Subject: Compact autonomous scrubber-dryer

Hello,

We rent cleaning machines to supermarkets, clinics and schools, and service them ourselves. Our large robots don't fit between the shelves, so many sites are still mopped by hand. We need a compact autonomous scrubber-dryer that washes hard floors, takes the dirty water back and returns to its dock. We expect to buy 1,000 a year.

It must pass an 800 mm doorway, turn on the spot in a 1,100 mm aisle, stay under 1,100 mm high and weigh at most 140 kg dry. It should scrub at least 350 mm wide with 160 N available on the brushes, carry 25 litres of clean water and hold all of it again as dirty water. We want four hours per charge at 24 V and an average of 360 W in the economy setting, and a recharge within two hours. It should travel at 1.2 m/s and climb 7 degree ramps with a full tank. Staff will push it with up to 300 N and pull at the open lid with 100 N. Floors are wet, with detergent and grit. IEC 63327 applies.

Our docks exist. They charge at 28.8 V and 40 A through pads centred 391 and 445 mm above the floor, with two signal pads between them at 418 mm, 33 mm either side of centre. The filling nozzle is at 610 mm. The drain socket, 16 mm in bore, is at 293 mm. Below 250 mm the dock is open.

One technician must be able to change battery, brushes and squeegee blades on site with hand tools.

We aim for a works cost below 6,500 euros. The maker is a sheet-metal and assembly firm that buys in its mouldings. Tooling must pay back within 3,000 machines, and frames are welded by hand without large fixtures.

Regards

# The design

**Fitting the machine into the aisle**

The aisle is the hardest limit. I put the drive axle across the machine and measure everything from the floor under its middle. Turning on the spot, the robot sweeps a circle set by its furthest point, so the nose must stay well inside 550 mm.

From the nose back I need a caster, brushes, drive wheels and a squeegee. A single disc 350 mm wide would save a motor. With 14 mm of skirt round it and 12 mm of clearance to wheels and caster, it puts the caster pivot about 443 mm ahead of the axle and the nose at 534 mm. That sweeps 1,068 mm and leaves 16 mm on each side of the aisle, too little for steering error. Two discs side by side keep the caster at 392 mm and the nose at 483 mm, so the sweep is 966 mm.

The discs sit at x = ±98 mm, one 17 mm ahead of the other. Their tufts reach a radius of 98.4 mm. Seen from ahead the tracks overlap by 0.8 mm, so no stripe is left, while the centres are 196.7 mm apart and the tufts barely touch. The path is 2 × (98 + 98.4) = 393 mm.

**Water and weight**

Side by side, the tanks would carry the water across the machine during a run and change each drive wheel's load by about 120 N. I stack them on the centreline: solution below, recovery above. The water then rises about 180 mm during a run, so the 15 kg battery goes low, just ahead of the axle. The solution tank has about 1,567 cm² inside and fills 160 mm deep to its probe, which is 25.0 litres. The recovery tank comes out the same. Its floor falls 1.5 degrees to the outlet.

Body and tanks are large hollow shapes. At 1,000 a year I have them rotationally moulded in HDPE with 6 mm walls, because such moulds cost far less than injection moulds of that size. A shell of 1.5 mm steel would suit the maker, but would weigh about 12 kg against 6 kg and use almost half of the mass margin. Rotational moulding is inaccurate, so the fits must forgive it. Shims fill the gaps beside the tanks, a soft bulb seals the recovery tank's mouth sideways, and the 40 mm suction pipe passes through a 54 mm hole. Lid, roof, handle and covers need thin walls and good faces, so they are injection-moulded ABS.

**Driving, braking and pushing**

With water the robot weighs 152 kg. On 7 degrees it needs 182 N for the slope and about 30 N for rolling. At a 75 mm wheel radius that is 212 × 0.075 / 2 = 7.95 N·m per wheel. An inline gearmotor has no room: the squeegee's link shafts end 90.5 mm from the centreline and the wheels begin at 170 mm. I buy hub motors rated at 10 N·m, 25 peak, with holding brakes. Each shaft's flats are clamped between two milled 6061 blocks, the upper one dowelled to a leg of 100 mm square tube.

The same 212 N is within what staff may push, provided the brakes are free. Holding both handle buttons frees them; with a flat battery, a lever on each wheel does.

**Keeping brushes and blades flat**

On a single arm hinged above the axle, about 185 mm behind the brush centres, 8 mm of bristle wear would tilt the deck by 2.5 degrees, or 10 mm across its 224 mm width. Two parallel links keep it level. The squeegee hangs on a second pair from the same chassis shafts. Links, tower and squeegee arm are 4 mm steel, laser-cut and bent, with holes finished in line after bending. Polymer bushes run on 10 mm stainless shafts held by clips.

Each lift has a self-locking actuator rated at 250 N. The deck's leans ahead to clear the battery, so its leverage worsens as the deck rises. I allow 14 kg for deck and lift. Raised, the actuator needs about 1.43 × 137 = 196 N; at working height, about 145 N. From there, 30 mm of stroke lifts the deck 36 mm. For 180 N on the floor it only adds some 45 N to the weight. Each disc then needs about 90 × 0.4 × 0.081 = 2.9 N·m, against 4 N·m rated.

The squeegee is wider than the brushes, to catch water thrown out in turns. It swings 7 degrees each way about a pin 52 mm behind the axle, centred by two springs. Beam and carrier are gravity die-cast A356, which gives the curved channel and ribs without machining them from solid. A laser-cut aluminium retainer clamps both rubber blades.

**A frame that locates itself**

Hand welding without large fixtures calls for tabs and slots. Frame sides, bulkhead and shelf are 4 mm S235; the first two key into a 10 mm base plate, and the shelf keys into them. The pivot holes are drilled in line after welding, so weld distortion doesn't bind the links.

The mast is an investment casting in A356, because it combines a hollow post, a tilted lidar pocket and a cable way. Motors, actuators, battery, fan, pump, valves, sensors and computer are bought.

**Dock, cables and stopping**

The charging contacts are nickel-plated copper on a nylon block, and an ideal diode keeps them dead away from the dock. Rubber fingers close the filling port. The drain valve shuts by itself without power. The bumper reaches ahead of the contacts, but its top is 70 mm above the floor, where the dock is open.

Electronics stand on the front of the bulkhead, with cables led through lined slots or round its sides. A safety relay watches the stop button and bumper edge, and cuts wheel torque, actuators, pump and valves. A lead in the wrong socket of the control board could free the brakes or bypass the stop button. Each of the board's 18 plugs is therefore keyed to fit only its own socket, which means more kinds of plug to stock. Suction and drain hoses run up the rear wall, where they can be reached.

**Building and servicing**

The frame is welded and coated first. Lifts, deck, electronics, tanks and fan follow. Body, roof, mast, handle and lid go on as one unit. Then come battery, covers, wheels, brushes and squeegee.

The battery slides out to the right after six panel screws and four of its own. Brushes hang on magnets. Two knobs release the squeegee once its hose is off, and six countersunk screws free its blades. A tank change needs the body off; I accept that for a rare job.

**Check against the brief**

- Doorway: met. The blades span 684 mm, and about 688 of 800 mm covers both ends of their swing.
- Aisle: met, 966 of 1,100 mm. Height: met, about 1,000 of 1,100 mm.
- Mass: met at 127 of 140 kg dry.
- Scrub width: met, 393 mm for 350. Brush force: met by calculation, 180 N for 160.
- Tanks: 25.0 litres by calculation, to be measured on the first mouldings. With both full-level probes 1 mm lower it would be 24.9, so their final height is set on those mouldings.
- Four hours: to be tested. On paper it just holds, with no reserve: 24 V × 60 Ah / 360 W = 4.0 h. Ageing takes it below that, so a larger battery must be chosen. At full power, 870 W, it lasts about 1.7 h.
- Recharge: 60 Ah / 40 A = 1.5 h plus the final taper. To be tested.
- Speed: met, 1.4 m/s for 1.2. Ramp: torque is met with brushes and squeegee raised; scrubbing uphill and grip on a wet ramp are to be tested.
- 300 N push: to be tested. It pulls each rear body insert with about 300 × 0.653 / 0.588 / 2 = 167 N, and HDPE holds inserts poorly. If they loosen, bolts with plates inside the body must replace them.
- 100 N on the lid: to be tested. At full opening, a pull at the front edge puts about 390 N into the single gas spring and its mounts. It also tips the machine back with 100 × 1.33 = 133 N·m; whether the dry weight holds it is to be worked out.
- Wet floors with grit: to be tested. Motor bearings are sealed and the lifts' shafts stainless, but the sealing of motors and plugs isn't specified yet.
- Dock positions: met, with pads at 391 and 445 mm, signals at 418, port at 610 and spout at 293. Service on site: met. IEC 63327: to be tested.
- Works cost: not costed. Rotational moulding, laser-cut plates that locate themselves and bought drives serve it. Tooling payback within 3,000 machines isn't shown; it needs mould quotes.

Three weak spots remain. Fully raised, the deck links pass base and deck plate by an estimated 0.5 mm, and a squeegee knob nearly touches the soft drain hose. Hand welding can use up the 0.5 mm, so the base opening must be widened and the link webs shortened; the hose must be led further off. The mast has thick blocks behind the lidar pocket, and the first casting should be cut open there.

design.py (build123d, millimetres) builds the pieces and their assembly, and ends with product, the parts list, where each made piece names the folder of its shop programs. Part 1 of 5:

FILE: design.py
"""Compact autonomous scrubber-dryer. The nose points to +y; the origin lies on the floor under the drive axle."""

import math
from functools import cache
from itertools import accumulate

from build123d import *


BOTH = (1, -1)
LOW = (Align.CENTER, Align.CENTER, Align.MIN)
HIGH = (Align.CENTER, Align.CENTER, Align.MAX)
SIDE = Plane.YZ  # sketches in y, z; heights are x
FRONT = Plane((0, 0, 0), x_dir=(-1, 0, 0), z_dir=(0, 1, 0))  # sketches in -x, z; heights are y
CLEAR = {3: 3.4, 4: 4.5, 5: 5.5, 6: 6.6, 8: 9}  # clearance holes of metric screws
TAPPER, TAPPER_PILOT = 4.2, 3.3  # thread-forming screw for plastics, and its pilot hole
PRESS, SQUEEZE, STRETCH = 0.08, 0.5, 0.94  # oversize of what is pressed in, hard and soft; a hose's bore as a part of its spigot
INSERT_D = 4  # knurled brass inserts, set hot in the moulded body and lid

# Body: half outlines (x, y) from nose to tail, at each height where the skin turns
BELT_Z, SHOULDER_Z, CREASE_Z, SHELF_Z, BROW_Z, TOP_Z = 204, 776, 800, 829, 872, 878
BELT = ((0, 444), (65, 439), (125, 423), (178, 398), (212, 367), (237, 325), (255, 270), (266, 190), (268, 80), (265, -20), (251, -92), (210, -148), (145, -185), (70, -204), (0, -209))
BODY_ROWS = (
    (BELT_Z, BELT),
    (SHOULDER_Z, ((0, 426), (62, 420), (118, 404), (165, 379), (199, 348), (224, 312), (241, 266), (252, 190), (254, 80), (251, -20), (239, -88), (204, -144), (143, -182), (70, -202), (0, -207))),
    (CREASE_Z, ((0, 424), (61, 418), (115, 402), (160, 377), (191, 346), (215, 308), (230, 263), (240, 190), (242, 80), (240, -20), (228, -85), (196, -139), (139, -177), (68, -198), (0, -203))),
    (BROW_Z, ((0, 330), (49, 328), (94, 321), (131, 309), (156, 292), (173, 267), (183, 236), (194, 175), (201, 80), (202, -20), (195, -77), (173, -121), (124, -147), (61, -159), (0, -161))),
    (TOP_Z, ((0, 318), (47, 316), (90, 309), (125, 298), (148, 283), (164, 261), (174, 233), (185, 174), (192, 80), (193, -20), (186, -75), (166, -115), (120, -139), (59, -151), (0, -153))),
)
SPANS = (0, 2, 6, 8, 11, 14)  # the points at which one face of the skin ends and the next begins
BODY_WALL, BODY_R = 6, (8, 3, 4)  # radii of its foot, outside and inside, and under its top
BODY_FLOOR = ((34, 426), (165, 378), (222, 300), (239, 190), (239, -35), (204, -128), (120, -167), (50, -182))  # opening in its floor
BODY_SCREWS = tuple((s * x, y) for s in BOTH for x, y in ((118, 407), (249, 130), (110, -181)))
ROOF_T, ROOF_SCREWS = 3.5, tuple((s * x, y) for s in BOTH for x, y in ((178, 326), (196, 170), (196, -60), (90, -150)))
PANEL_T, PANEL_R, STAND_OFF = 3, 1.2, 0.5  # the panels bear on inserts that stand this far out of the body
PROUD = PANEL_T + STAND_OFF
# Body, roof and handle are separate mouldings, since no two-part mould draws them as one
# Handle, in two welded halves: stations (inner x, y, outer x, y, bottom, top) from the shoulder to the middle of the grip
HANDLE = ((190, 110, 228, 110, 740, 786), (205, 45, 246, 45, 758, 799), (213, -20, 257, -22, 762, 814), (210, -80, 254, -88, 696, 828), (202, -128, 244, -140, 728, 842),
          (189, -176, 229, -194, 773, 856), (164, -214, 195, -246, 802, 867), (125, -233, 140, -273, 814, 871), (65, -240, 68, -281, 817, 872), (0, -241, 0, -282, 817, 872))
GRIP = ((0.48, -1), (0.84, -0.7), (1, 0), (0.88, 0.74), (0.48, 1), (0.1, 0.74), (0, 0), (0.13, -0.7))  # its section, in parts of the width and of the height from the seam
HANDLE_T, HANDLE_TIP, HANDLE_DRAFT, SEAM_Z, SEAM_SLOPE = 3, 22, 0.03, 786, 0.22  # the seam rises toward the tail
BOND = 0.1  # the glue line between handle and roof
HANDLE_SEAM = Plane((0, 0, SEAM_Z + 0.5), x_dir=(1, 0, 0), z_dir=(0, SEAM_SLOPE, 1))
BRIDGE_W, BRIDGE_Y, BRIDGE_Z, BRIDGE_SCREWS = 150, (-164, -263), 866, ((30, -169.5), (-30, -169.5))
BRIDGE_FLARE, BRIDGE_R = (-234, (118, -249)), (5, 16)  # radii of its edges and of its blends into the grip
BUTTON_X, BUTTON_Z, BUTTON_D = 51, 857, 12

# Lid
LID_WALL, LID_GAP = 3.2, 3
LID_RING, LINER_T, LINER_SCREWS = (372, 332, 33), 3, tuple((s * 140, y) for s in BOTH for y in (-110, 172))  # width, length and y of the wall under it
LID_Z = SHELF_Z + LID_GAP
LINER_Z = LID_Z + 1
LID_NOSE = ((SHELF_Z, 296, 216), (TOP_Z, 303, 250))  # front face: height, y in the middle, y at the side
LID_HALF, LID_TAIL, LID_DRAFT, LID_CORNER = 220, ((90, -152), (230, -119)), 0.03, (188, -130, 18)
HINGE_Y, HINGE_Z, HINGE_W, HINGE_R, LEAF_T, LID_OPEN = -157.5, 870, 176, 5, 2.5, 85
HINGE_SCREWS, LEAF_SCREWS_X, LEAF_SCREW_Z = ((50, -189), (-50, -189)), (-72, -28, 28, 72), 853
COVER_W, COVER_Y, COVER_T = 134, (-166, -232), 2
CONSOLE = dict(half=171, front=(193, 158), rear=(-106, -82), r=45)  # y in the middle and at the corners
CONSOLE_SCREWS = ((121, 146), (-121, 146), (85, -85), (-85, -85))
SCREEN_Y, GLASS, SCREEN_BODY = 22.5, (238, 157, 1.5), (226, 145, 22)
BEACON_AT, STOP_AT, SWITCHES_AT, PANEL_HOLE = (0, 146), (145, 76), ((145, 10), (145, -30)), 22.3  # IEC 60947-5-1 22 mm holes
POCKET_Y, POCKET_RIM, POCKET_W, POCKET_L, POCKET_DEPTH = 248, (168, 84), 124, 60, 20
POCKET_SCREWS = ((40, 240), (-40, 240))
LATCH_Y, LATCH_Z, LATCH_TURN, HOOK_W = 269, 869, 20, 20
KEEPER_T, KEEPER_Y, KEEPER_SCREWS, KEEPER_PIT = 2, 262, ((26, 262), (-26, 262)), 13  # the hook dips into a closed pit
LID_CABLE, ROOF_SLOT, ROOF_SLOT_AT, KERB = (0, -120), (110, 36, 12), (36, -124), 2.5  # a kerb keeps spilt water out of the cables' slot
STRUT_X, STRUT_FOOT, STRUT_HEAD, STRUT_PIN_D, STRUT_EYE = -198, Vector(0, 170, 843), Vector(0, -40, 850), 6, (14, 7)  # gas spring: its pins on roof and liner
STRUT_CHEEK, STRUT_CLIP, STRUT_BASE_T = STRUT_X + STRUT_EYE[1] / 2 + 0.5, STRUT_X - STRUT_EYE[1] / 2 - 0.3, 5  # the faces between which its eyes turn
STRUT_SCREWS = tuple((STRUT_X - 1, STRUT_FOOT.Y + y) for y in (-20, 20))
STRUT = Plane(STRUT_HEAD + (STRUT_X, 0, 0), x_dir=(1, 0, 0), z_dir=STRUT_FOOT - STRUT_HEAD)
STRUT_L = (STRUT_FOOT - STRUT_HEAD).length
STRUT_STROKE = ((STRUT_HEAD - (0, HINGE_Y, HINGE_Z)).rotate(Axis.X, LID_OPEN) + (0, HINGE_Y, HINGE_Z) - STRUT_FOOT).length - STRUT_L

# Panels
SIDE_PANEL = ((371, BELT_Z + 1), (328, 768), (-36, 768), (-72, BELT_Z + 1))  # y, z
SIDE_WINDOW = ((270, 216), (260, 640), (0, 640), (-29, 400), (-29, 216))  # the battery passes through it
SIDE_SCREWS = ((313, 741), (332, 515), (350, 231), (-12, 743), (-27, 517), (-41, 231))  # y, z
SIDE_LAMP, LAMP, SINK_D = (30, 307), (46, 20), 9.2
SIDE_PANEL_R, SEAM_R, SEAM_DEEP, SEAM_OFF = 20, 4, 1.4, 3  # a groove in the body runs round each side panel
FRONT_PANEL = ((165, BELT_Z + 1), (184, 798), (-184, 798), (-165, BELT_Z + 1))  # x, z
FRONT_SCREWS = ((174, 756), (166, 514), (152, 255))
FRONT_WINDOW = ((136, 213), (150, 760), (84, 760), (84, 788))  # right half
FILL_Z, FILL, FILL_Y, FLAP_T, FLAP_SLITS, FLAP_PITCH = 610, (166, 68, 20), 421, 2, (141, 43, 1), 49
FILL_SCREWS = tuple((x, FILL_Z + z) for x in (-45, 45) for z in (-52, 44))
CONTACT_Z, CONTACT_BLOCK, CONTACT_Y = 418, (138, 86), 430
POWER_BAR, SIGNAL_BAR, BAR_T, BAR_PITCH, SIGNAL_X, POWER_SCREW_X, SIGNAL_SCREW_X = (122, 22), (55, 10), 10, 27, 33, 40, 16
CONTACT_SCREWS, LUG_X, LUG_T = tuple((x, CONTACT_Z + z) for x in (-80, 80) for z in (-28, 28)), 11, 1.2
FILL_BACK, CONTACT_BACK = FILL_Y - PANEL_T, CONTACT_Y - 14  # where the flap and the contact block bear
BAY_Z, BAY, BAY_Y, SPOUT_Z, SPOUT_Y, SPOUT_D, SPOUT_HOLE = 258, (198, 82), 385, 293, 438, 16, 22
BAY_RIVET, RIVET_D = (416, 258), 4  # y, z
NOTCH_W, NOTCH_Z, SCOOP_Z, SCOOP_Y, MICROPHONE = 148, 775, 755, 420, (139, 776)

# Lower band and side skirts
SKIRT_TOP, SKIRT_Z, BAND_Z, SPLIT_Y = 202, 45, 71, 297
SKIRT_ROWS = (  # the skirts' tails tuck in below, clear of the raised squeegee's rollers
    (40, ((0, 479), (71, 470), (135, 445), (188, 407), (222, 368), (247, 326), (264, 270), (275, 190), (279, 80), (268, -20), (225, -92), (185, -152), (135, -190), (72, -209), (0, -214))),
    (184, ((0, 452), (66, 446), (127, 429), (181, 402), (218, 370), (244, 327), (262, 270), (273, 190), (277, 80), (273, -20), (256, -92), (214, -151), (148, -189), (71, -208), (0, -213))),
    (208, ((0, 445), (65, 440), (125, 424), (178, 398), (213, 367), (239, 325), (257, 270), (268, 190), (270, 80), (267, -20), (251, -92), (209, -147), (144, -184), (70, -203), (0, -208))),
)
SKIRT_EDGE = ((SPLIT_Y - 2, SKIRT_TOP), (SPLIT_Y - 2, 54), (170, 47), (5, SKIRT_Z), (-38, 72), (-102, 170), (-102, SKIRT_TOP))  # y, z
SKIRT_BOSS_X, HANGER_Y, HANGER_BOSSES_Z, HANGER_SCREWS_X, HANGER_T = 242, -78, (158, 176), (204, 220), 3  # the short hanger at the tail
STAYS_Y, STAY_BOSSES_Z, STAY_W, STAY_SCREWS = (268, 105), (72, 176), 40, ((220, -11), (220, 11))  # the long brackets that carry the skirts
SPOT_D = 16  # access holes for the band's screws
BAND_SCREWS, BAND_RIB_X = ((326, 162), (326, 107)), 218
OVAL_Z, OVAL, OVAL_Y, OVAL_SCREW_X = 135, (160, 66), 440, 62
BUMPER_Y, BUMPER_R, BUMPER_Z, BUMPER_H, RAIL_T, BUMPER_END = 185, 298, 61, 17, 8, 65  # the end in degrees from the nose
BRACKET_Y, BRACKET_L, BRACKET_T, BRACKET_TOE, RAIL_R, RAIL_SCREWS = 326, 38, 5, 182, (272, 289), ((192, -10), (192, 10))
NOSE_ANGLE, NOSE_R = 22, 255  # the two brackets beside the caster

# Roof: light cover, sensor housing and mast
ROOF_SLOPE = 37.5
ROOF = Plane((0, 377, 836), x_dir=(1, 0, 0), z_dir=(0, math.sin(math.radians(ROOF_SLOPE)), math.cos(math.radians(ROOF_SLOPE))))
VISOR = ((120, -61), (155, 19), (0, 54))  # rear corner, side corner and nose, on the roof
VISOR_BED = ((0, 325), (124, 318), (172, 404))  # its recess, in plan
VISOR_DEEP, ROOF_LAMP_X, ROOF_LAMP_Y = PANEL_T + 0.08, 85, -10
HOUSING_T, HOUSING_Z, HOUSING_SCREWS = 3, 880, ((36, 2), (-36, 2))
CHIN, EYE, EYE_D = (0, 434, 791), (0, 444, 828), 18
LOOK = ROOF.y_dir + ROOF.z_dir * 0.04  # both nose cameras look ahead and down
CAMERA_FACE, CAMERA_BODY = (92, 19), (62, 17, 20)
MAST_FOOT = ((17, 385), (42, 360), (23, 330))
MAST_SCREWS, MAST_BORE, MAST_BORE_Y, MAST_PLATE = ((28, 358), (-28, 358)), 16, 350, (80, 44, 3)
MAST_WALL, MAST_BOSS = 3.5, 5  # the post is cored out round its two screw bosses
MAST_TILT, HOOD_H, HOOD_R, KNEE_R, LIDAR_D, LIDAR_SCREWS = 19, 47, 5, 22, 62.5, ((22, -38), (-22, -38))
HOOD = Plane((0, 418, 941), x_dir=(1, 0, 0), z_dir=(0, -math.sin(math.radians(MAST_TILT)), math.cos(math.radians(MAST_TILT))))
MAST_PORT, MAST_PORT_D, MAST_PORT_L = Plane((0, 376, 935), z_dir=(0, 0.93, -0.36)), 13, 22  # from the lidar's pocket into the post
HOOD_ROWS = ((0, 34, 35.5, 42.5, 20), (38, 35, 46, 42.5, 22), (HOOD_H, 25, 30, 25, 20))  # height, half width at the nose, nose, half width behind, corner
POD = Plane((269, -74, 767), x_dir=(0, -0.79, -0.61), z_dir=(0.51, 0.525, -0.68))  # face of the right shoulder camera
POD_T, POD_TOP, POD_CABLE, POD_WINDOW = 2.5, 807, (-94, 784), (-82, 777, 38)  # opening in the handle: y, z and slope
HOSE_X, HOSE_Y, INLET_Z, HOSE_D, HOSE_BORE, HOSE_TAIL, CLIP_FOOT = 138, -217, 752, 42, 32, 40, 7
GAUGE_AT, GAUGE_D, GAUGE_Z, CLIP_Z, TOP_CLIP_Z, DRAIN_LOOP_Z = (-238, -139), 18, 646, 278, 705, 124
NECK, NECK_Y, NECK_Z, MOUTH = (350, 220), 15, 812, (310, 180, 20)  # neck of the recovery tank and its opening
WELL_Z, THROAT = 824.4, (288, 158, 9)  # the roof's well, on which the lid seals, and its throat, which dips into the tank's mouth
INLET_HOLE = 54  # in the body, with room for the shrinkage of body and tank

# Chassis: one weldment of base plate, three legs of square tube and the frame
STEEL_T, BEND_R, BASE_T, BASE_INSET = 4, 4, 10, 6
BASE_Z = BELT_Z - BASE_T
LEG, LEG_WALL, LEG_R, WHEEL_LEG_X, CASTER_LEG_Y = 100, 6, 9, (108, 160), (338, 436)
LEG_Z = BASE_Z - LEG
FRAME_X, FRAME_Y, FRAME_TOP, BULKHEAD_TOP, TANK_Z = 213, (-75, 290), 640, 785, 378
BULKHEAD = FRONT.offset(FRAME_Y[1] + STEEL_T)
TAB, TAB_L, TAB_PLAY = 24, 6, 0.2  # tabs and slots set the plates for welding
FRAME_TABS_Y, BULKHEAD_TABS_X, CHEEK_TAB_Y = (-50, 190), (-120, 120), 12
DRAIN_WAY, FITTING_D, FITTING_HOLE, BACK_NUT = (118, -108), 40, 40.5, (50, 6)  # tank connectors M40 x 1.5, and their nuts
GROMMET_D, BASE_WAYS, BULKHEAD_WAY = 20, ((158, 122), (-158, 122), (110, 330), (-186, 135)), (-40, 622)  # for tubes and cables
CABLE_SLOT, CABLE_SLOT_AT = (48, 66, 14), (180, 335)  # in the bulkhead, on both sides

# Wheels and casters
WHEEL_D, WHEEL_W, WHEEL_X, RIM_D, AXLE_D, AXLE_FLATS = 150, 70, 205, 124, 16, 14
AXLE_Z = WHEEL_D / 2
BLOCK, BLOCK_X, BLOCK_GAP, BLOCK_SCREWS = (40, 50), 138, 1, tuple((x, y) for x in (-12, 12) for y in (-17, 17))
DOWEL_D, DOWEL_L, DOWELS = 5, 16, ((0, -19), (0, 19))  # they set each wheel's toe
CASTER_Y, CASTER_PLATE, CASTER_SCREWS = 392, (86, 100, 4), tuple((x, y) for x in (-35, 35) for y in (-34, 34))  # a plate whose holes fit on the leg
CASTER = dict(wheel=75, width=24, twin=13, trail=20, crown=72, top=85, leg=3, axle=10)
TRAILER = dict(wheel=50, width=18, twin=0, trail=16, crown=36, top=58, leg=2, axle=6)

# Brush deck
BRUSHES, DECK_R, DECK_Z, DECK_T = ((98, 193), (-98, 176)), 112, 58, 5  # right, left
DECK_ANGLE = math.degrees(math.atan2(BRUSHES[0][1] - BRUSHES[1][1], BRUSHES[0][0] - BRUSHES[1][0]))
DECK_TOP = DECK_Z + DECK_T
BRUSH_D, BRUSH_Z, TUFT_RINGS, TUFTS, TUFT_D = 190, (24, 38), (67, 74.5, 82, 89.5), 54, 7
TUFT_LEANS = (0, 4, 8, 12)
HUB_D, HUB_TOP, HUB_PILOT, HUB_WALL, LUG_R, MAGNET_R, WATER_R, SHAFT_D, SHAFT_FLATS = 120, 56, 70, 3, 54, 41, 47, 14, 11
FRINGE_R, FRINGE_Z, FRINGE_ARC, FRINGE_SCREWS, FRINGE_LEANS = 106, 46, 184, (-75, 0, 75), (5, 2)  # bristle skirts; degrees from the side, and outward
MOTOR_FLANGE, MOTOR_SCREWS, MOTOR_PILOT, MOTOR_TOP = 74, tuple((x, y) for x in (-31, 31) for y in (-31, 31)), 32, 235
MOTOR_FLANGE_T, RING_D = 5, 2 * MAGNET_R + 10

# Lifts: deck and squeegee each hang on two parallel links, and have an actuator
LINK_L, LINK_ANGLE, LINK_X, LINK_DROP, PIVOTS_Z = 100, -8.5, 74, 24, (110, 160)
TRAIL_ANGLE, TRAIL_DROP, TRAIL_WEB = 186, 21, (30, 60)  # the squeegee's links point aft, with their webs on top
LIFT, DROP = 30, 8  # stroke of both actuators between their end switches: up to travel, down to follow worn bristles and blades
DECK_PINS, TRAIL_PINS = ([Vector(0, 0, z) + Vector(0, LINK_L, 0).rotate(Axis.X, angle) for z in PIVOTS_Z] for angle in (LINK_ANGLE, TRAIL_ANGLE))
PIN_D, PIN_HOLE, BUSH_D, BUSH_FLANGE, CLIP_T, GROOVE_D, PIN_END, PLAY = 10, 10.1, 12, 1, 1, 8, 4, 0.5
TOWER_X, CHEEK_X = LINK_X - STEEL_T - BUSH_FLANGE - PLAY, LINK_X + BUSH_FLANGE + PLAY  # outside of the tower, inside of the chassis cheeks
ARM_X, ARM_Z, ARM_Y = CHEEK_X + STEEL_T, 73, (-19, -137)
TRAIL_X = ARM_X + PLAY + BUSH_FLANGE + STEEL_T
GLIDE_PADS, GLIDE_T = ((40, -125), (-40, -125), (0, -31)), 0.9  # the rear two press the carrier down; the front one holds it level when lifted
FORK, FORK_SLOT, FORK_ROOT, FORK_DROP, FORK_SCREW_Y = (34, 32, 36), 21, 12, 24, 9
ACTUATOR_Z, ACTUATOR_L = TANK_Z - STEEL_T - FORK_DROP, 235  # from pin to pin
ARM_PIN = Vector(0, -122, ACTUATOR_Z - ACTUATOR_L)
FORKS_Y = (DECK_PINS[1].Y + math.sqrt(ACTUATOR_L ** 2 - (ACTUATOR_Z - DECK_PINS[1].Z) ** 2), ARM_PIN.Y)  # the deck's actuator leans ahead, clear of the battery
SHAFTS = dict(deck=LINK_X + PLAY, link=ARM_X + PLAY, arm=TRAIL_X + PLAY, fork=FORK[0] / 2 + PLAY)  # from the middle to each clip

# Squeegee: each blade is an arc (y of its centre, radius of its middle, x of its tip)
SWING_Y, SWING, STOP_PIN_Y, STOP_SLOT = -52, 7, -107, 11  # two degrees further, a raised roller would meet its skirt
SHOULDER_L, SHIM_T = 16, 1.5  # of the swing pin
FRONT_BLADE, REAR_BLADE, BLADE_T, BLADE_H, BLADE_SQUEEZE = (680, 836, 328), (424, 616, 341), 3, 55, 0.7
BEAM_Z, BEAM_WALL, BEAM_END, BEAM_SLANT, RETAINER_Z = (16, 60), 5.5, (305, -104), 26, (18, 28)
NOTCH, NOTCH_STEP, NOTCHES = (5, 8), 5, 8  # in the front blade, to let the water in: size, degrees apart, count
PORT_Y, PORT_TOP, PORT_REACH, PORT_L, PORT_TURN, SLOT_X = -174, 66, 50, 44, -60, 56
HOSE_KNEE, HOSE_RISE = (-114, -219, 153), (-0.62, -0.04, 0.78)  # where the suction hose leaves the squeegee, and its way there
RETAINER_SCREWS = ((131, -162.5), (268, -121.3))  # the outer one lies beside the roller's thread, not under it
KNOB_AT, ROLLER_AT = (76, -170), (284, -114)
OUTRIGGER_AT, OUTRIGGER_ANGLE, OUTRIGGER_W, OUTRIGGER_Z, OUTRIGGER_L, OUTRIGGER_PITCH = (213, -140), 15, 44, 84, 72, 26
STEM_TOP = OUTRIGGER_Z + 14  # over a thin nut, the trailing casters can be set 8 mm higher
ROLLER_D, ROLLER_Z, ROLLER_AXLE_D, STAY_Z = 68, (64, 94), 12, 100
CARRIER, CARRIER_T = ((24, -16), (103, -95), (103, -150), (92, -188), (34, -188), (34, -146)), 12
SPRING_POSTS, SPRING_Z, SPRING_D, SPRING_WIRE, POST_D = ((130, -37), (96, -104)), 84, 10, 1.2, 5  # on the leg, on the carrier
SPRING_L, SPRING_FREE = math.dist(*SPRING_POSTS) - POST_D, 52

# Tanks and what the covers hide
TANK_X, TANK_TAIL, TANK_WALL, TANK_R, TANK_FILLET = 208, -140, 6, 50, 10
TANK_FRONT, RECOVERY_TOP, TANK_FALL = 280, 788, 1.5  # each tank holds 25 litres up to its probe
TANK_SEAM = Plane((0, 225, 556), x_dir=(1, 0, 0), z_dir=Vector(0, 0, 1).rotate(Axis.X, TANK_FALL))  # the recovery tank's floor falls to its outlet
FAN_BAY_X, FAN_BAY_Y, EXHAUST_AT, EXHAUST_Z, HOSE_BAY, BAY_R = 72, 170, (48, 262), (130, 604), 27, 12  # the fan stands in a bay of the recovery tank, two hoses in bays of the other
RISER_Y, FLOAT_X, FLOAT_SEAT, FLOAT_D, CAGE = 66, 57, 777, 50, (62, 85)  # the float rides 22 mm under its seat when the probe gets wet
SOLUTION_SCREWS, RECOVERY_SCREWS = ((-45, 470), (215, 470)), ((-45, 610), (215, 610))
TANK_INSERT_D, TANK_INSERT_T, TANK_SCREW_HOLE, TANK_WASHER_T, WASHER_T = 14, 2, 9, 2, 1.2
STRAINER_AT, FILL_AT, VENT_AT, DOCK_DRAIN_AT, TEE_PORT, TEE_TURN = (-146, -84), (0, 215), (-56, 240), (-70, 313), 26, -45
STUB_D, SUMP_D, NIPPLE_D, HOSE_WALL, FEED_BORE, DOCK_BORE, TUBE_D, TUBE_BORE = 25, 36, 16, 3, 12, 16, 8, 6
PROBES_AT, PROBE_D = ((-36, 195), (150, 200), (200, 729)), 8  # top and floor of the solution tank, right side of the recovery tank
GUTTER, GUTTER_Y, GUTTER_Z, GUTTER_FALL, GROMMET_T, SLEEVE_L = (52, 20), (284, 421), 519, 2, 3, 22
FUNNEL, FUNNEL_T, FUNNEL_DEPTH = ((76, 28), (76, -24), (16, -46)), 2.5, 40  # its floor is a V, 24 mm under the flap's slits
FILL_HOSE_Z = 579
FUNNEL_SPOUT = (-FILL_AT[0], FILL_HOSE_Z - FILL_Z)
FAN_Z, FAN_D, FAN_SCREWS, AIR_D, SEAL_T = 715, 135, tuple((x, z) for x in (-44, 44) for z in (-54, 54)), 40, 12
LID_SEAL, FAN_SEAL = ((338, 208, 34), MOUTH), ((104, 104, 52), (64, 64, 32))  # outside and inside: width, length, corner
SEAL_GAP = LINER_Z - WELL_Z
BATTERY, BATTERY_AT, BATTERY_SCREWS = (400, 132, 150), (41, 294), ((119, 240), (119, 350), (0, 388), (82, 388))  # y, z; it slides out behind the right side panel
BATTERY_RAIL, BATTERY_RAILS_Y, BATTERY_PLUG = (15, 1.5), (-5, 85), (60, 345)  # square tube
PUMP_AT, VALVE_AT, FOOT_PITCH = (-182, 222), (182, 190), 60
UNITS = dict(computer=((0, 395), (200, 130, 55)), wheel_driver=((115, 520), (150, 96, 30)), brush_driver=((-115, 520), (150, 96, 30)), converter=((-140, 745), (74, 50, 28)),
             radio=((-140, 670), (90, 60, 24)), safety_relay=((0, 715), (60, 60, 24)), contactor=((-140, 270), (56, 56, 56)), fuse=((140, 270), (80, 30, 30)), diode=((135, 230), (70, 30, 24)),
             charge_plug=((55, 228), (36, 40, 18)), dock_valve=((0, SPOUT_Z), (56, 66, 70)))  # x, z; size
BOARD, BOARD_AT, BOARD_T, BOARD_INSET, STANDOFF_L = (120, 110), (115, 700), 1.6, 5, 12
PLUGS = dict(supply=(-42, -47), probes=(-27, -47), battery=(-12, -47), contactor=(1, -47), dock=(14, -47), bus=(26, -47), brakes=(38, -47), stop=(52, -35), squeegee=(52, -18), pump=(52, -3),
             left=(52, 8), safety=(52, 28), deck=(-52, -32), valve=(-52, -17), right=(-52, -6), handle=(-32, 47), roof=(-17, 47), lid=(15, 47))  # on the board, seen from the front; each is keyed to fit only its own socket
BAR_THREAD, LENS_Z, LENS_WALL, EAR_T = 6.5, (-2.8, 1.2), 1.6, 3


def mirrored(half):
    """A whole outline from its right half."""
    return [*half, *((-x, y) for x, y in reversed(half) if x)]


def rounded(points, r=0, grow=0):
    """A polygon with corners of radius r, grown all round."""
    with BuildSketch() as sketch:
        with BuildLine():
            Polyline(*points, close=True)
        make_face()
        if r:
            fillet(sketch.vertices(), r)
        if grow:
            offset(amount=grow)
    return sketch.sketch


def oblong(width, height, r, at=(0, 0), angle=0):
    with BuildSketch() as sketch:
        with Locations(at):
            if 2 * r >= min(width, height):
                Circle(width / 2) if width == height else SlotOverall(max(width, height), min(width, height), rotation=angle + 90 * (height > width))
            else:
                RectangleRounded(width, height, r, rotation=angle)
    return sketch.sketch


def disc(d, at=(0, 0)):
    return oblong(d, d, d, at)


def prism(outline, start, end, plane=Plane.XY, draft=0):
    """An outline on a plane, from one height to another; it narrows on the way by the draft."""
    with BuildPart() as block:
        face = plane.offset(start).from_local_coords(outline.face() if outline.face().normal_at().Z > 0 else -outline.face())
        extrude(face if end > start else -face, amount=abs(end - start), taper=draft)
    return block.part


def post(d, start, end, at=(0, 0), plane=Plane.XY, draft=0):
    """A round post or hole of diameter d at its start."""
    seat = Plane(plane.from_local_coords((*at, start)), z_dir=plane.z_dir * (1 if end > start else -1))
    length = abs(end - start)
    return Solid.make_cone(d / 2, d / 2 - length * math.tan(math.radians(draft)), length, seat) if draft else Solid.make_cylinder(d / 2, length, seat)


def turned(profile, plane=Plane.XY):
    """A solid of revolution about the plane's normal, from (radius, height) points."""
    with BuildPart() as body:
        with BuildSketch(Plane.XZ):
            add(rounded(profile))
        revolve(axis=Axis.Z)
    return plane.from_local_coords(body.part)


def drilled_hole(d, depth, seat):
    """A blind hole under a plane, with the point that the drill leaves."""
    return turned([(0, 0), (d / 2, 0), (d / 2, -depth), (0, -depth - 0.3 * d)], seat)


def faceted(faces, wall, r=0):
    """What lies behind all the faces (point, outward normal), a wall further in, with rounded edges."""
    with BuildPart() as block:
        with Locations(faces[0][0]):
            Box(600, 600, 600)
        for point, normal in faces:
            split(bisect_by=Plane(point, z_dir=normal).offset(-wall), keep=Keep.BOTTOM)
        if r > wall + 0.2:
            fillet(block.edges(), r - wall)
    return block.part


def half_curve(points, steps):
    ends = [Vector((points[1] - points[0]).length / steps[1], 0, 0), Vector(-(points[-1] - points[-2]).length / (steps[-1] - steps[-2]), 0, 0)]
    return Edge.make_spline(points, ends, parameters=steps, scale=False)


@cache
def skin_wires(rows, wall):
    """The outlines of a skin, moved in by a wall; each point lies on the mitre of the two bands that meet there."""
    grid = [[Vector(x, y, z) for x, y in half] for z, half in rows]
    steps = [0, *accumulate((b - a).length for a, b in zip(grid[0], grid[0][1:]))]
    wires = []
    for k, row in enumerate(grid):
        curve, moved = half_curve(row, steps), []
        for i, point in enumerate(row):
            along = Vector(curve.geom_adaptor().DN(steps[i], 1))
            below = (point - grid[k - 1][i]).cross(along).normalized() if k else Vector(0, 0, -1)
            above = (grid[k + 1][i] - point).cross(along).normalized() if k < len(grid) - 1 else Vector(0, 0, 1)
            moved.append(point - (below + above) * (wall / (1 + below.dot(above))))
        curve = half_curve(moved, steps)
        ways = [Vector(curve.geom_adaptor().DN(step, 1)) for step in steps]
        spans = [Edge.make_spline(moved[a:b + 1], [ways[i] * (steps[b] - steps[a]) for i in (a, b)], parameters=[(step - steps[a]) / (steps[b] - steps[a]) for step in steps[a:b + 1]], scale=False)
                 for a, b in zip(SPANS, SPANS[1:])]
        wires.append(Wire([*spans, *(span.mirror(Plane.YZ).reversed() for span in spans[::-1])]))
    return wires


@cache
def skin(wall=0, rows=BODY_ROWS):
    return Solid.make_loft(skin_wires(rows, wall), ruled=True)


def on_skin(start, way, wall=0, rows=BODY_ROWS):
    """The plane that touches a skin where a line from outside meets it."""
    point, normal = min(skin(wall, rows).find_intersection_points(Axis(start, way)), key=lambda hit: (hit[0] - Vector(start)).length)
    normal = normal if normal.dot(Vector(way)) < 0 else -normal
    return Plane(point, x_dir=Vector(0, 0, 1).cross(normal), z_dir=normal)


def on_side(side, y, z, wall=0):
    return on_skin((400 * side, y, z), (-side, 0, 0), wall)


def on_front(x, z, wall=0):
    return on_skin((x, 600, z), (0, -1, 0), wall)


def on_roof(x, y, wall=0):
    return on_skin(ROOF.from_local_coords((x, y, 100)), -ROOF.z_dir, wall)


def belt_outline(inset):
    """The outline of the body's foot, drawn in by the inset."""
    return Face(Wire([edge.moved(Location((0, 0, -edge.center().Z))) for edge in skin_wires(((BELT_Z, BELT), (TOP_Z, BELT)), inset)[0].edges()]))


def side_seats():
    """Where the screws of the side panels bear."""
    return [on_side(s, y, z, -PROUD) for s in BOTH for y, z in SIDE_SCREWS]


def front_seats():
    return [on_front(s * x, z, -PROUD) for s in BOTH for x, z in FRONT_SCREWS]


# ---------------------------------------------------------------- body and lid


def patched(grid):
    """A smooth solid through a grid of points, each row a closed section that stands upright at its widest, in bicubic patches."""
    count, last = len(grid[0]), len(grid) - 1

    def arms(before, point, after, upright=False):
        back, ahead = point - before, after - point
        drafts = [Vector(leg.X, leg.Y).normalized() * (HANDLE_DRAFT * (other.Z < point.Z)) for leg, other in ((back, before), (ahead, after))]
        ways = [(Vector(0, 0, math.copysign(1, ahead.Z)) + draft if upright else back.normalized() + ahead.normalized()).normalized() for draft in drafts]
        return point - ways[0] * (back.length * 0.35), point + ways[1] * (ahead.length * 0.35)

    rings = [[p for i, point in enumerate(row) for back, ahead in [arms(row[i - 1], point, row[(i + 1) % count], GRIP[i][1] == 0)] for p in (back, point, ahead)] for row in grid]
    net = []
    for k, ring in enumerate(rings):
        before = rings[k - 1] if k else [2 * p - q for p, q in zip(ring, rings[1])]
        after = rings[k + 1] if k < last else [2 * p - q for p, q in zip(ring, rings[-2])]
        shifts = [[arm - ring[j] for arm in arms(before[j], ring[j], after[j])] for j in range(1, 3 * count, 3)]
        net += [[p + shifts[j // 3][0] for j, p in enumerate(ring)], ring, [p + shifts[j // 3][1] for j, p in enumerate(ring)]]
    faces = [Face.make_bezier_surface([[(row * 2)[j + n] for n in range(4)] for row in net[k:k + 4]]) for k in range(1, 3 * last, 3) for j in range(1, 3 * count, 3)]
    caps = [Face(Wire([Edge.make_bezier(*(ring * 2)[j:j + 4]) for j in range(1, 3 * count, 3)])) for ring in (rings[0], rings[-1])]
    return Solid(Shell(faces + caps))


@cache
def handle_form(wall):
    stations = [*HANDLE, *((-a, b, -c, d, low, top) for a, b, c, d, low, top in HANDLE[-2::-1])]
    grid = [[Vector(a + (c - a) * u, y, seam + v * (top - seam if v > 0 else seam - low)) for u, v in GRIP for y in [b + (d - b) * u] for seam in [SEAM_Z - SEAM_SLOPE * y]] for a, b, c, d, low, top in stations]
    moved = []
    for k, row in enumerate(grid):
        moved.append([])
        for i, point in enumerate(row):
            ahead = (grid[k + 1][i] - point).normalized() + (point - grid[k - 1][i]).normalized() if 0 < k < len(grid) - 1 else Vector(0, 1 if k else -1, 0)
            around = (row[(i + 1) % len(row)] - point).normalized() + (point - row[i - 1]).normalized()
            point = point + ahead.cross(around).normalized() * wall
            moved[k].append(point if GRIP[i][1] else Vector(point.X, point.Y, SEAM_Z - SEAM_SLOPE * point.Y))
    return patched(moved)


def lid_space(grow, floor):
    """All that lies over a floor and behind the sloping front face of the lid."""
    (z0, middle0, side0), (z1, middle1, side1) = LID_NOSE
    with BuildPart() as space:
        for z in (floor, TOP_Z + 10):
            rise = (z - z0) / (z1 - z0)
            middle, side = middle0 + (middle1 - middle0) * rise + grow, side0 + (side1 - side0) * rise + 1.4 * grow
            with BuildSketch(Plane.XY.offset(z)):
                with BuildLine():
                    ThreePointArc((LID_HALF, side), (0, middle), (-LID_HALF, side))
                    Polyline((-LID_HALF, side), (-LID_HALF - 40, side - 30), (-LID_HALF - 40, -300), (LID_HALF + 40, -300), (LID_HALF + 40, side - 30), (LID_HALF, side))
                make_face()
        loft(ruled=True)
    return space.part


def side_outline():
    with BuildSketch() as sketch:
        add(rounded(SIDE_PANEL))
        fillet(sketch.vertices().group_by(Axis.Y)[-1], SIDE_PANEL_R)
    return sketch.sketch


def visor_outline(grow=0):
    corner, side, nose = VISOR
    with BuildSketch() as sketch:
        with BuildLine():
            Polyline((-side[0], side[1]), (-corner[0], corner[1]), corner, side)
            ThreePointArc(side, nose, (-side[0], side[1]))
        make_face()
        fillet(sketch.vertices().group_by(Axis.Y)[0], 18)
        fillet(sketch.vertices().group_by(Axis.Y)[-1], 4)
        if grow:
            offset(amount=grow)
    return sketch.sketch


@cache
def panel_seam(wall):
    """The groove round the right side panel, or what lies a wall behind it; it runs out through the body's foot."""
    (front, _), front_top, rear_top, (rear, _) = SIDE_PANEL
    corners = (((front, BELT_Z - 10), 1, 0), (front_top, 1, 1), (rear_top, -1, 1), ((rear, BELT_Z - 10), -1, 0))
    line = bent_path(SIDE_PANEL_R + SEAM_OFF, *((0, y + dy * SEAM_OFF, z + dz * SEAM_OFF) for (y, z), dy, dz in corners))
    path = line.project_to_shape(skin_below(SEAM_DEEP - SEAM_R), direction=(1, 0, 0))[0]
    with BuildPart() as seam:
        with BuildSketch(Plane(path @ 0, z_dir=path % 0)):
            Circle(SEAM_R + wall)
        sweep(path=path)
    return seam.part


@cache
def body_form(wall):
    """The rotationally moulded body: its outside, or with a wall its inside."""
    with BuildPart() as form:
        add(skin(wall, BODY_ROWS[:3]))
        fillet(form.faces().sort_by(Axis.Z)[-1 if wall else 0].edges(), BODY_R[2 if wall else 0])
        add([panel_seam(wall), panel_seam(wall).mirror(Plane.YZ)], mode=Mode.SUBTRACT)
        if wall:
            fillet(form.faces().sort_by(Axis.Z)[0].edges(), BODY_R[1])
    return form.part


@cache
def skin_below(wall):
    """The skin's long band alone, drawn on past both its ends."""
    (z0, low), (z1, high) = BODY_ROWS[:2]
    more = 60 / (z1 - z0)
    rows = tuple((z0 + (z1 - z0) * f, tuple((a + (c - a) * f, b + (d - b) * f) for (a, b), (c, d) in zip(low, high))) for f in (-more, 1 + more))
    return skin(wall, rows)


def console_outline(grow=0):
    half, (front, front_side), (rear, rear_side) = CONSOLE["half"], CONSOLE["front"], CONSOLE["rear"]
    with BuildSketch() as sketch:
        with BuildLine():
            ThreePointArc((half, front_side), (0, front), (-half, front_side))
            Line((-half, front_side), (-half, rear_side))
            ThreePointArc((-half, rear_side), (0, rear), (half, rear_side))
            Line((half, rear_side), (half, front_side))
        make_face()
        fillet(sketch.vertices(), CONSOLE["r"])
        if grow:
            offset(amount=grow)
    return sketch.sketch


def body_openings():
    """What is routed out of the body after moulding: plane, outline, and the heights between which the wall is cut."""
    cuts = [(Plane.XY, outline, CREASE_Z - BODY_WALL - 2, CREASE_Z + 1)
            for outline in (oblong(NECK[0] + 8, NECK[1] + 8, 44, (0, NECK_Y)), oblong(200, 50, 12, (0, 352)))]
    cuts += [(Plane.XY, rounded(mirrored(BODY_FLOOR), 40), BELT_Z + BODY_WALL + 2, BELT_Z - 1), (FRONT, rounded(mirrored(FRONT_WINDOW), 9), 374, 450), (FRONT, oblong(76, 44, 9, (0, 792)), 402, 430)]
    cuts += [(inlet_seat(), disc(INLET_HOLE), -24, 16)]
    return cuts + [(SIDE, rounded(SIDE_WINDOW, 9), 226 * s, 280 * s) for s in BOTH]


def hose_seat(side, z=CLIP_Z):
    """Where the clip of the suction hose (left) or the drain hose stands on the body."""
    return on_skin((side * HOSE_X, HOSE_Y, z), (-side * 0.37, 0.93, 0))


def gauge_seat(z):
    return on_skin((*GAUGE_AT, z), (0.84, 0.54, 0))


def inlet_seat():
    return Plane(on_skin((-HOSE_X, -400, INLET_Z), (0, 1, 0)).origin, x_dir=(1, 0, 0), z_dir=(0, -1, 0))


def body_holes():
    """What is drilled in the body: a plane on its outside, the diameter and the depth."""
    through = BODY_WALL + 2
    holes = [(seat.offset(-PROUD), INSERT_D + 1, through) for seat in side_seats() + front_seats()]
    holes += [(Plane((x, y, BELT_Z), z_dir=(0, 0, -1)), 6, through) for x, y in BODY_SCREWS]
    holes += [(Plane((x, y, CREASE_Z)), CLEAR[4], through) for x, y in ROOF_SCREWS]
    holes += [(on_side(s, *POD_CABLE), 12, through + 1) for s in BOTH]
    holes += [(seat, TAPPER_PILOT, through) for seat in (hose_seat(-1), hose_seat(1), hose_seat(1, TOP_CLIP_Z), gauge_seat(CLIP_Z))]
    return holes + [(gauge_seat(GAUGE_Z), 14, through + 1)]


@cache
def make_body():
    with BuildPart() as body:
        add(body_form(0))
        add(body_form(BODY_WALL), mode=Mode.SUBTRACT)
        add([prism(outline, a, b, plane) for plane, outline, a, b in body_openings()], mode=Mode.SUBTRACT)
        add([post(d, 4, -depth, plane=seat) for seat, d, depth in body_holes()], mode=Mode.SUBTRACT)
    return body.part


def visor_bed(grow):
    (_, middle), corner, side = VISOR_BED
    with BuildSketch() as bed:
        with BuildLine():
            ThreePointArc(corner, (0, middle), (-corner[0], corner[1]))
            Polyline((-corner[0], corner[1]), (-side[0], side[1]), (-side[0], 450), (side[0], 450), side, corner)
        make_face()
        fillet(bed.vertices().group_by(Axis.Y)[0], 16)
        if grow:
            offset(amount=grow)
    return bed.sketch


@cache
def roof_form(wall):
    """All that lies under the roof's outside, or a wall further in."""
    with BuildPart() as form:
        add(skin(wall))
        add(lid_space(LID_GAP + wall, SHELF_Z - wall), mode=Mode.SUBTRACT)
        add(prism(visor_bed(wall), CREASE_Z - 12, TOP_Z + 5, draft=0).cut(skin(wall + VISOR_DEEP)), mode=Mode.SUBTRACT)
        for (width, length, r), y, floor in (((NECK[0], NECK[1], 40), NECK_Y, WELL_Z), (THROAT, NECK_Y, CREASE_Z - 5), ((HOOK_W + 8, 42, 6), KEEPER_Y - 1, SHELF_Z - KEEPER_PIT)):
            add(prism(oblong(width + 2 * wall, length + 2 * wall, r + wall, (0, y)), floor - wall, SHELF_Z + 1, draft=-2), mode=Mode.SUBTRACT)
    return form.part


def roof_boss(at):
    return post(7.6, CREASE_Z, TOP_Z, at, draft=-0.6) & roof_form(ROOF_T - 1), post(TAPPER_PILOT + 0.2, CREASE_Z, TOP_Z, at, draft=0.55) & roof_form(ROOF_T - 0.4)


def roof_holes():
    """What is drilled in the roof for the lights and the sensor housing: a plane on its outside and the diameter."""
    return [*((on_roof(s * ROOF_LAMP_X, ROOF_LAMP_Y, VISOR_DEEP), 14) for s in BOTH), *((Plane(on_roof(x, y, VISOR_DEEP).origin, z_dir=ROOF.z_dir), CLEAR[4]) for x, y in HOUSING_SCREWS)]


def make_roof(drilled=True):
    with BuildPart() as roof:
        add(roof_form(0))
        add(roof_form(ROOF_T), mode=Mode.SUBTRACT)
        split(bisect_by=Plane.XY.offset(CREASE_Z), keep=Keep.TOP)
        bosses = [roof_boss(at) for at in ROOF_SCREWS]
        add([boss for boss, _ in bosses] + [post(10, SHELF_Z - 7, SHELF_Z - 1, at, draft=-1) for at in KEEPER_SCREWS])
        add([pilot for _, pilot in bosses], mode=Mode.SUBTRACT)
        width, length, r = ROOF_SLOT
        add(prism(oblong(width + 2 * KERB, length + 2 * KERB, r + KERB, ROOF_SLOT_AT), SHELF_Z, SHELF_Z + KERB, draft=3))
        add(prism(oblong(*ROOF_SLOT, ROOF_SLOT_AT), SHELF_Z + KERB, SHELF_Z - ROOF_T / 2, draft=1), mode=Mode.SUBTRACT)
        with BuildSketch(Plane.XY.offset(CREASE_Z - 5)):
            add(oblong(width - 0.4, length - 0.4, r - 0.2, ROOF_SLOT_AT))
            add(rounded(mirrored([(16, 344), (16, 396), (38, 396), (38, 440)]), 4))
            for spots, d in ((KEEPER_SCREWS, INSERT_D + 1), (BRIDGE_SCREWS, CLEAR[4]), (STRUT_SCREWS, CLEAR[5])):
                with Locations(*spots):
                    Circle(d / 2)
        extrude(amount=100, mode=Mode.SUBTRACT)
        if drilled:
            add([post(d, 1, -ROOF_T - 1.5, plane=seat) for seat, d in roof_holes()], mode=Mode.SUBTRACT)
    return roof.part

@cache
def handle_outside(wall):
    """Handle and bridge as one form; the bridge's sides sweep out into the grip."""
    (front, rear), (waist, toe), half = BRIDGE_Y, BRIDGE_FLARE, BRIDGE_W / 2
    with BuildPart() as bridge:
        for z, draft in ((CREASE_Z, 0.8), (BRIDGE_Z - wall, -1)):
            with BuildSketch(Plane.XY.offset(z)) as plan:
                add(rounded(mirrored([(half, front), (half, waist), toe, (toe[0] - 8, rear)])))
                fillet(plan.vertices().filter_by_position(Axis.Y, waist - 1, waist + 1), BRIDGE_R[1])
                fillet([v for v in plan.vertices() if abs(v.X) > toe[0] - 9 or v.Y > front - 1], BRIDGE_R[0] + 2)
                offset(amount=draft - wall)
        loft(ruled=True)
        fillet(bridge.edges().group_by(Axis.Z)[-1], BRIDGE_R[0] - wall)
    return handle_form(wall).fuse(bridge.part)


def body_room(play=BOND):
    """The room that the body takes under the handle."""
    return skin(-play).split(Plane.XY.offset(SHELF_Z + play / 3), Keep.BOTTOM)


def handle_window(side, out=300):
    """The opening in a shoulder of the handle for its camera."""
    y, z, slope = POD_WINDOW
    return prism(oblong(66, 30, 6, (y, z), slope), 232 * side, out * side, SIDE)


def handle_half(form, keep):
    with BuildPart() as half:
        add(form(0))
        add(form(HANDLE_T), mode=Mode.SUBTRACT)
        split(bisect_by=HANDLE_SEAM, keep=keep)
        add(body_room(), mode=Mode.SUBTRACT)
        split(bisect_by=FRONT.offset(HANDLE_TIP), keep=Keep.BOTTOM)
        split(bisect_by=FRONT.offset(HANDLE[-1][3] + 0.15), keep=Keep.TOP)  # a flat for the gate
        add([handle_window(s) for s in BOTH], mode=Mode.SUBTRACT)
    return half.part.solids().sort_by(SortBy.VOLUME)[-1]


def button_seats():
    return [Plane((s * BUTTON_X, HANDLE[-1][3] + 0.8, BUTTON_Z), z_dir=(0, -0.96, 0.28)) for s in BOTH]


def bridge_rib(x, y):
    """Ties a screw boss to the top of the bridge."""
    rib = prism(rounded([(x + a * 1.1, end) for a, end in ((1, y), (-1, y), (-1, y - 60), (1, y - 60))]), BRIDGE_Z - 1, SHELF_Z + 1, draft=0.55)
    return rib.split(Plane((0, y - 5, SHELF_Z), z_dir=(0, 0.6, 1)), Keep.TOP)


def make_handle_top(drilled=True):
    with BuildPart() as handle:
        add(handle_half(handle_outside, Keep.TOP))
        bosses = [screw_boss(BRIDGE_Z - 1, SHELF_Z, at, Plane.XY, 7.6) for at in BRIDGE_SCREWS]
        add([boss for boss, _ in bosses] + [bridge_rib(*at) for at in BRIDGE_SCREWS] + [post(10, BRIDGE_Z - 8, BRIDGE_Z - 1, at, draft=-1) for at in HINGE_SCREWS])
        add([post(TAPPER_PILOT + 0.2, SHELF_Z, BRIDGE_Z - HANDLE_T, at, draft=0.55) for at in BRIDGE_SCREWS] + [post(INSERT_D + 1, BRIDGE_Z - 9, BRIDGE_Z + 1, at) for at in HINGE_SCREWS], mode=Mode.SUBTRACT)
        if drilled:
            add([post(BUTTON_D, 3, -7, plane=seat) for seat in button_seats()], mode=Mode.SUBTRACT)
    return handle.part


def make_handle_bottom():
    return handle_half(handle_form, Keep.BOTTOM)


def pocket_form(wall):
    """The pocket of the latch, or with a wall what lies round it."""
    return prism(oblong(POCKET_W - 1 + 2 * wall, POCKET_L - 1 + 2 * wall, 9 + wall, (0, POCKET_Y)), TOP_Z - POCKET_DEPTH - wall, TOP_Z + 2, draft=-1.5)


@cache
def lid_form(wall):
    """The lid's outside as a solid, or what lies a wall further in; it runs on below the rim."""
    (x0, y0), (x1, y1) = LID_TAIL
    with BuildPart() as form:
        add(skin(wall))
        for point, normal in (((0, y0, LID_Z), (0, -1, LID_DRAFT)), *(((s * x0, y0, LID_Z), (s * (y1 - y0) / (x1 - x0), -1, LID_DRAFT)) for s in BOTH)):
            split(bisect_by=Plane(point, z_dir=normal).offset(-wall), keep=Keep.BOTTOM)
        add(prism(console_outline(2 + wall), TOP_Z - PANEL_T - wall, TOP_Z + 5), mode=Mode.SUBTRACT)
        add(pocket_form(wall), mode=Mode.SUBTRACT)
    return form.part


def leaf_seat(x=0):
    """The rear wall of the lid, where the hinge lies."""
    return Plane((x, LID_TAIL[0][1] + LID_DRAFT * (LEAF_SCREW_Z - LID_Z), LEAF_SCREW_Z), x_dir=(1, 0, 0), z_dir=(0, -1, LID_DRAFT))


def lid_corners():
    """What rounds the lid's rim up at its two rear corners."""
    x, y, r = LID_CORNER
    with BuildPart() as corner:
        with BuildSketch(Plane.XZ):
            with BuildLine():
                RadiusArc((0.5, 0.75 * r), (r, -0.2), -1.1 * r)
                Polyline((r, -0.2), (r, -2), (0, -2), (0, 0.75 * r), (0.5, 0.75 * r))
            make_face()
        revolve(axis=Axis.Z)
    return [corner.part.moved(Pos(s * x, y, LID_Z)) for s in BOTH]


def make_lid(drilled=True):
    width, length, y = LID_RING
    foot, floor = LINER_Z + LINER_T, TOP_Z - POCKET_DEPTH
    with BuildPart() as lid:
        add(lid_form(0))
        add(lid_form(LID_WALL), mode=Mode.SUBTRACT)
        add(lid_space(0, LID_Z), mode=Mode.INTERSECT)
        add(lid_corners(), mode=Mode.SUBTRACT)
        ring = prism(oblong(width, length, 60, (0, y)), foot, TOP_Z, draft=-0.55).cut(prism(oblong(width - 3.2, length - 3.2, 58.4, (0, y)), foot, TOP_Z, draft=0.55))
        add([ring & lid_form(LID_WALL - 0.8), *(post(7.4, foot, TOP_Z, at, draft=-0.55) & lid_form(LID_WALL - 0.8) for at in LINER_SCREWS)])
        add([post(10, z - 7, z - 1, at, draft=-1) for spots, z in ((CONSOLE_SCREWS, TOP_Z - PANEL_T), (POCKET_SCREWS, floor)) for at in spots])
        add([post(10, LEAF_SCREW_Z - 6, TOP_Z, (x, leaf_seat().origin.Y + 2), draft=-0.55) & lid_form(LID_WALL - 0.8) for x in LEAF_SCREWS_X])  # pads behind the hinge's inserts
        add([post(TAPPER_PILOT + 0.3, foot, TOP_Z, at, draft=0.55) & lid_form(LID_WALL - 0.4) for at in LINER_SCREWS], mode=Mode.SUBTRACT)
        with BuildSketch(Plane.XY.offset(floor - 10)):
            add(oblong(SCREEN_BODY[0] + 4, SCREEN_BODY[1] + 4, 4, (0, SCREEN_Y)))
            add(disc(36, BEACON_AT))
            add(oblong(36, 142, 17, (STOP_AT[0], (STOP_AT[1] + SWITCHES_AT[1][1]) / 2)))
            add(oblong(HOOK_W + 3, 18, 2, (0, LATCH_Y - 1.8)))
            with Locations(*CONSOLE_SCREWS, *POCKET_SCREWS):
                Circle(INSERT_D / 2 + 0.5)
        extrude(amount=40, mode=Mode.SUBTRACT)
        with BuildSketch(Plane.XY.offset(TOP_Z)):  # seam round the latch
            add(oblong(POCKET_RIM[0] + 3, POCKET_RIM[1] + 3, 19.5, (0, POCKET_Y)))
            add(oblong(*POCKET_RIM, 18, (0, POCKET_Y)), mode=Mode.SUBTRACT)
        extrude(amount=-1, mode=Mode.SUBTRACT)
        if drilled:
            add([post(INSERT_D + 1, 1, -LID_WALL - 6, plane=leaf_seat(x)) for x in LEAF_SCREWS_X], mode=Mode.SUBTRACT)
    return lid.part


def make_lid_liner():
    """Closes the lid from below. It carries the gasket of the recovery tank, and the gas spring on a bent ear."""
    width, length, y = LID_RING
    top, edge = STRUT_HEAD.Z - LINER_Z + 10, -width / 2 - 1
    with BuildPart() as liner:
        with BuildSketch():
            add(oblong(width + 2, length + 2, 61, (0, y)))
            add(oblong(34, 16, 8, LID_CABLE), mode=Mode.SUBTRACT)
            with Locations(*LINER_SCREWS):
                Circle(CLEAR[4] / 2, mode=Mode.SUBTRACT)
        extrude(amount=LINER_T)
        add(prism(folded([(STRUT_CHEEK, top), (STRUT_CHEEK, 0), (edge + 5, 0)], LINER_T), -STRUT_HEAD.Y - 17, -STRUT_HEAD.Y + 17, Plane.XZ))
        fillet(liner.edges().filter_by(Axis.X).group_by(Axis.Z)[-1], 10)
        add(post(STRUT_PIN_D, STRUT_CHEEK, STRUT_CHEEK + LINER_T, (STRUT_HEAD.Y, STRUT_HEAD.Z - LINER_Z), SIDE), mode=Mode.SUBTRACT)
    return liner.part


def make_console():
    with BuildPart() as console:
        add(prism(console_outline(), TOP_Z - PANEL_T, TOP_Z, draft=2))
        add(prism(oblong(GLASS[0] + 0.6, GLASS[1] + 0.6, 8.3, (0, SCREEN_Y)), TOP_Z - GLASS[2], TOP_Z + 1), mode=Mode.SUBTRACT)
        with BuildSketch(Plane.XY.offset(TOP_Z)):
            add(oblong(SCREEN_BODY[0] + 1, SCREEN_BODY[1] + 1, 3, (0, SCREEN_Y)))
            with Locations(BEACON_AT, STOP_AT, *SWITCHES_AT):
                Circle(PANEL_HOLE / 2)
        extrude(amount=-PANEL_T, mode=Mode.SUBTRACT)
        with Locations(*((x, y, TOP_Z) for x, y in CONSOLE_SCREWS)):
            CounterBoreHole(CLEAR[4] / 2, 5.5, 1)
    return console.part


def make_hinge_cover():
    with BuildPart() as cover:
        with BuildSketch():
            add(oblong(COVER_W, COVER_Y[0] - COVER_Y[1], 4, (0, sum(COVER_Y) / 2)))
            with Locations(*HINGE_SCREWS):
                Circle(CLEAR[4] / 2, mode=Mode.SUBTRACT)
        extrude(amount=COVER_T)
    return cover.part


def make_keeper():
    with BuildPart() as keeper:
        with BuildSketch():
            add(oblong(76, 52, 5, (0, KEEPER_Y)))
            add(oblong(HOOK_W + 4, 28, 2, (0, LATCH_Y - 12.5)), mode=Mode.SUBTRACT)
            with Locations(*KEEPER_SCREWS):
                Circle(CLEAR[4] / 2, mode=Mode.SUBTRACT)
        extrude(amount=KEEPER_T)
    return keeper.part


# ---------------------------------------------------------------- panels and skirts


def screw_boss(start, end, at, plane, d=9):
    """A drafted boss from inside a wall out to its end, and its pilot hole."""
    length = abs(end - start)
    return post(d, end, start, at, plane, draft=-1), post(TAPPER_PILOT + 0.1, end, end + math.copysign(length - 1.5, start - end), at, plane, draft=0.6)


def outer_rim(panel):
    """The edges round the right panel's outer face, but for its foot."""
    edges = [edge for face in panel.faces() if face.geom_type == GeomType.BSPLINE and face.normal_at().X > 0.3 for edge in face.edges()]
    return [edge for edge in edges if edges.count(edge) == 1 and edge.center().Z > BELT_Z + 2]


def lamp_seat():
    """The lens of the right side light lies square to x."""
    return Plane(on_side(1, *SIDE_LAMP, -PROUD).origin, x_dir=(0, 1, 0), z_dir=(1, 0, 0))


@cache
def make_side_panel_right(drilled=True):
    with BuildPart() as panel:
        add(prism(side_outline(), 170, 300, SIDE))
        add(skin_below(-PROUD), mode=Mode.INTERSECT)
        add(skin_below(-STAND_OFF), mode=Mode.SUBTRACT)
        fillet(outer_rim(panel), PANEL_R)
        add(prism(oblong(LAMP[0] + 0.3, LAMP[1] + 0.3, LAMP[1]), -8, 5, lamp_seat()), mode=Mode.SUBTRACT)
        if drilled:
            with Locations(*(on_side(1, y, z, -PROUD).offset(1) for y, z in SIDE_SCREWS)):
                CounterSinkHole(CLEAR[4] / 2, SINK_D / 2 + 1, PANEL_T + 3, 90)
    return panel.part


def make_side_panel_left(drilled=True):
    return mirror(make_side_panel_right(drilled), Plane.YZ)


def scoop_outline(grow):
    with BuildSketch() as sketch:
        with BuildLine():
            ThreePointArc((-66, SCOOP_Z + 10), (0, SCOOP_Z), (66, SCOOP_Z + 10))
            Polyline((66, SCOOP_Z + 10), (66, NOTCH_Z + 12), (-66, NOTCH_Z + 12), (-66, SCOOP_Z + 10))
        make_face()
        fillet(sketch.vertices(), 3)
        if grow:
            offset(amount=grow)
    return sketch.sketch
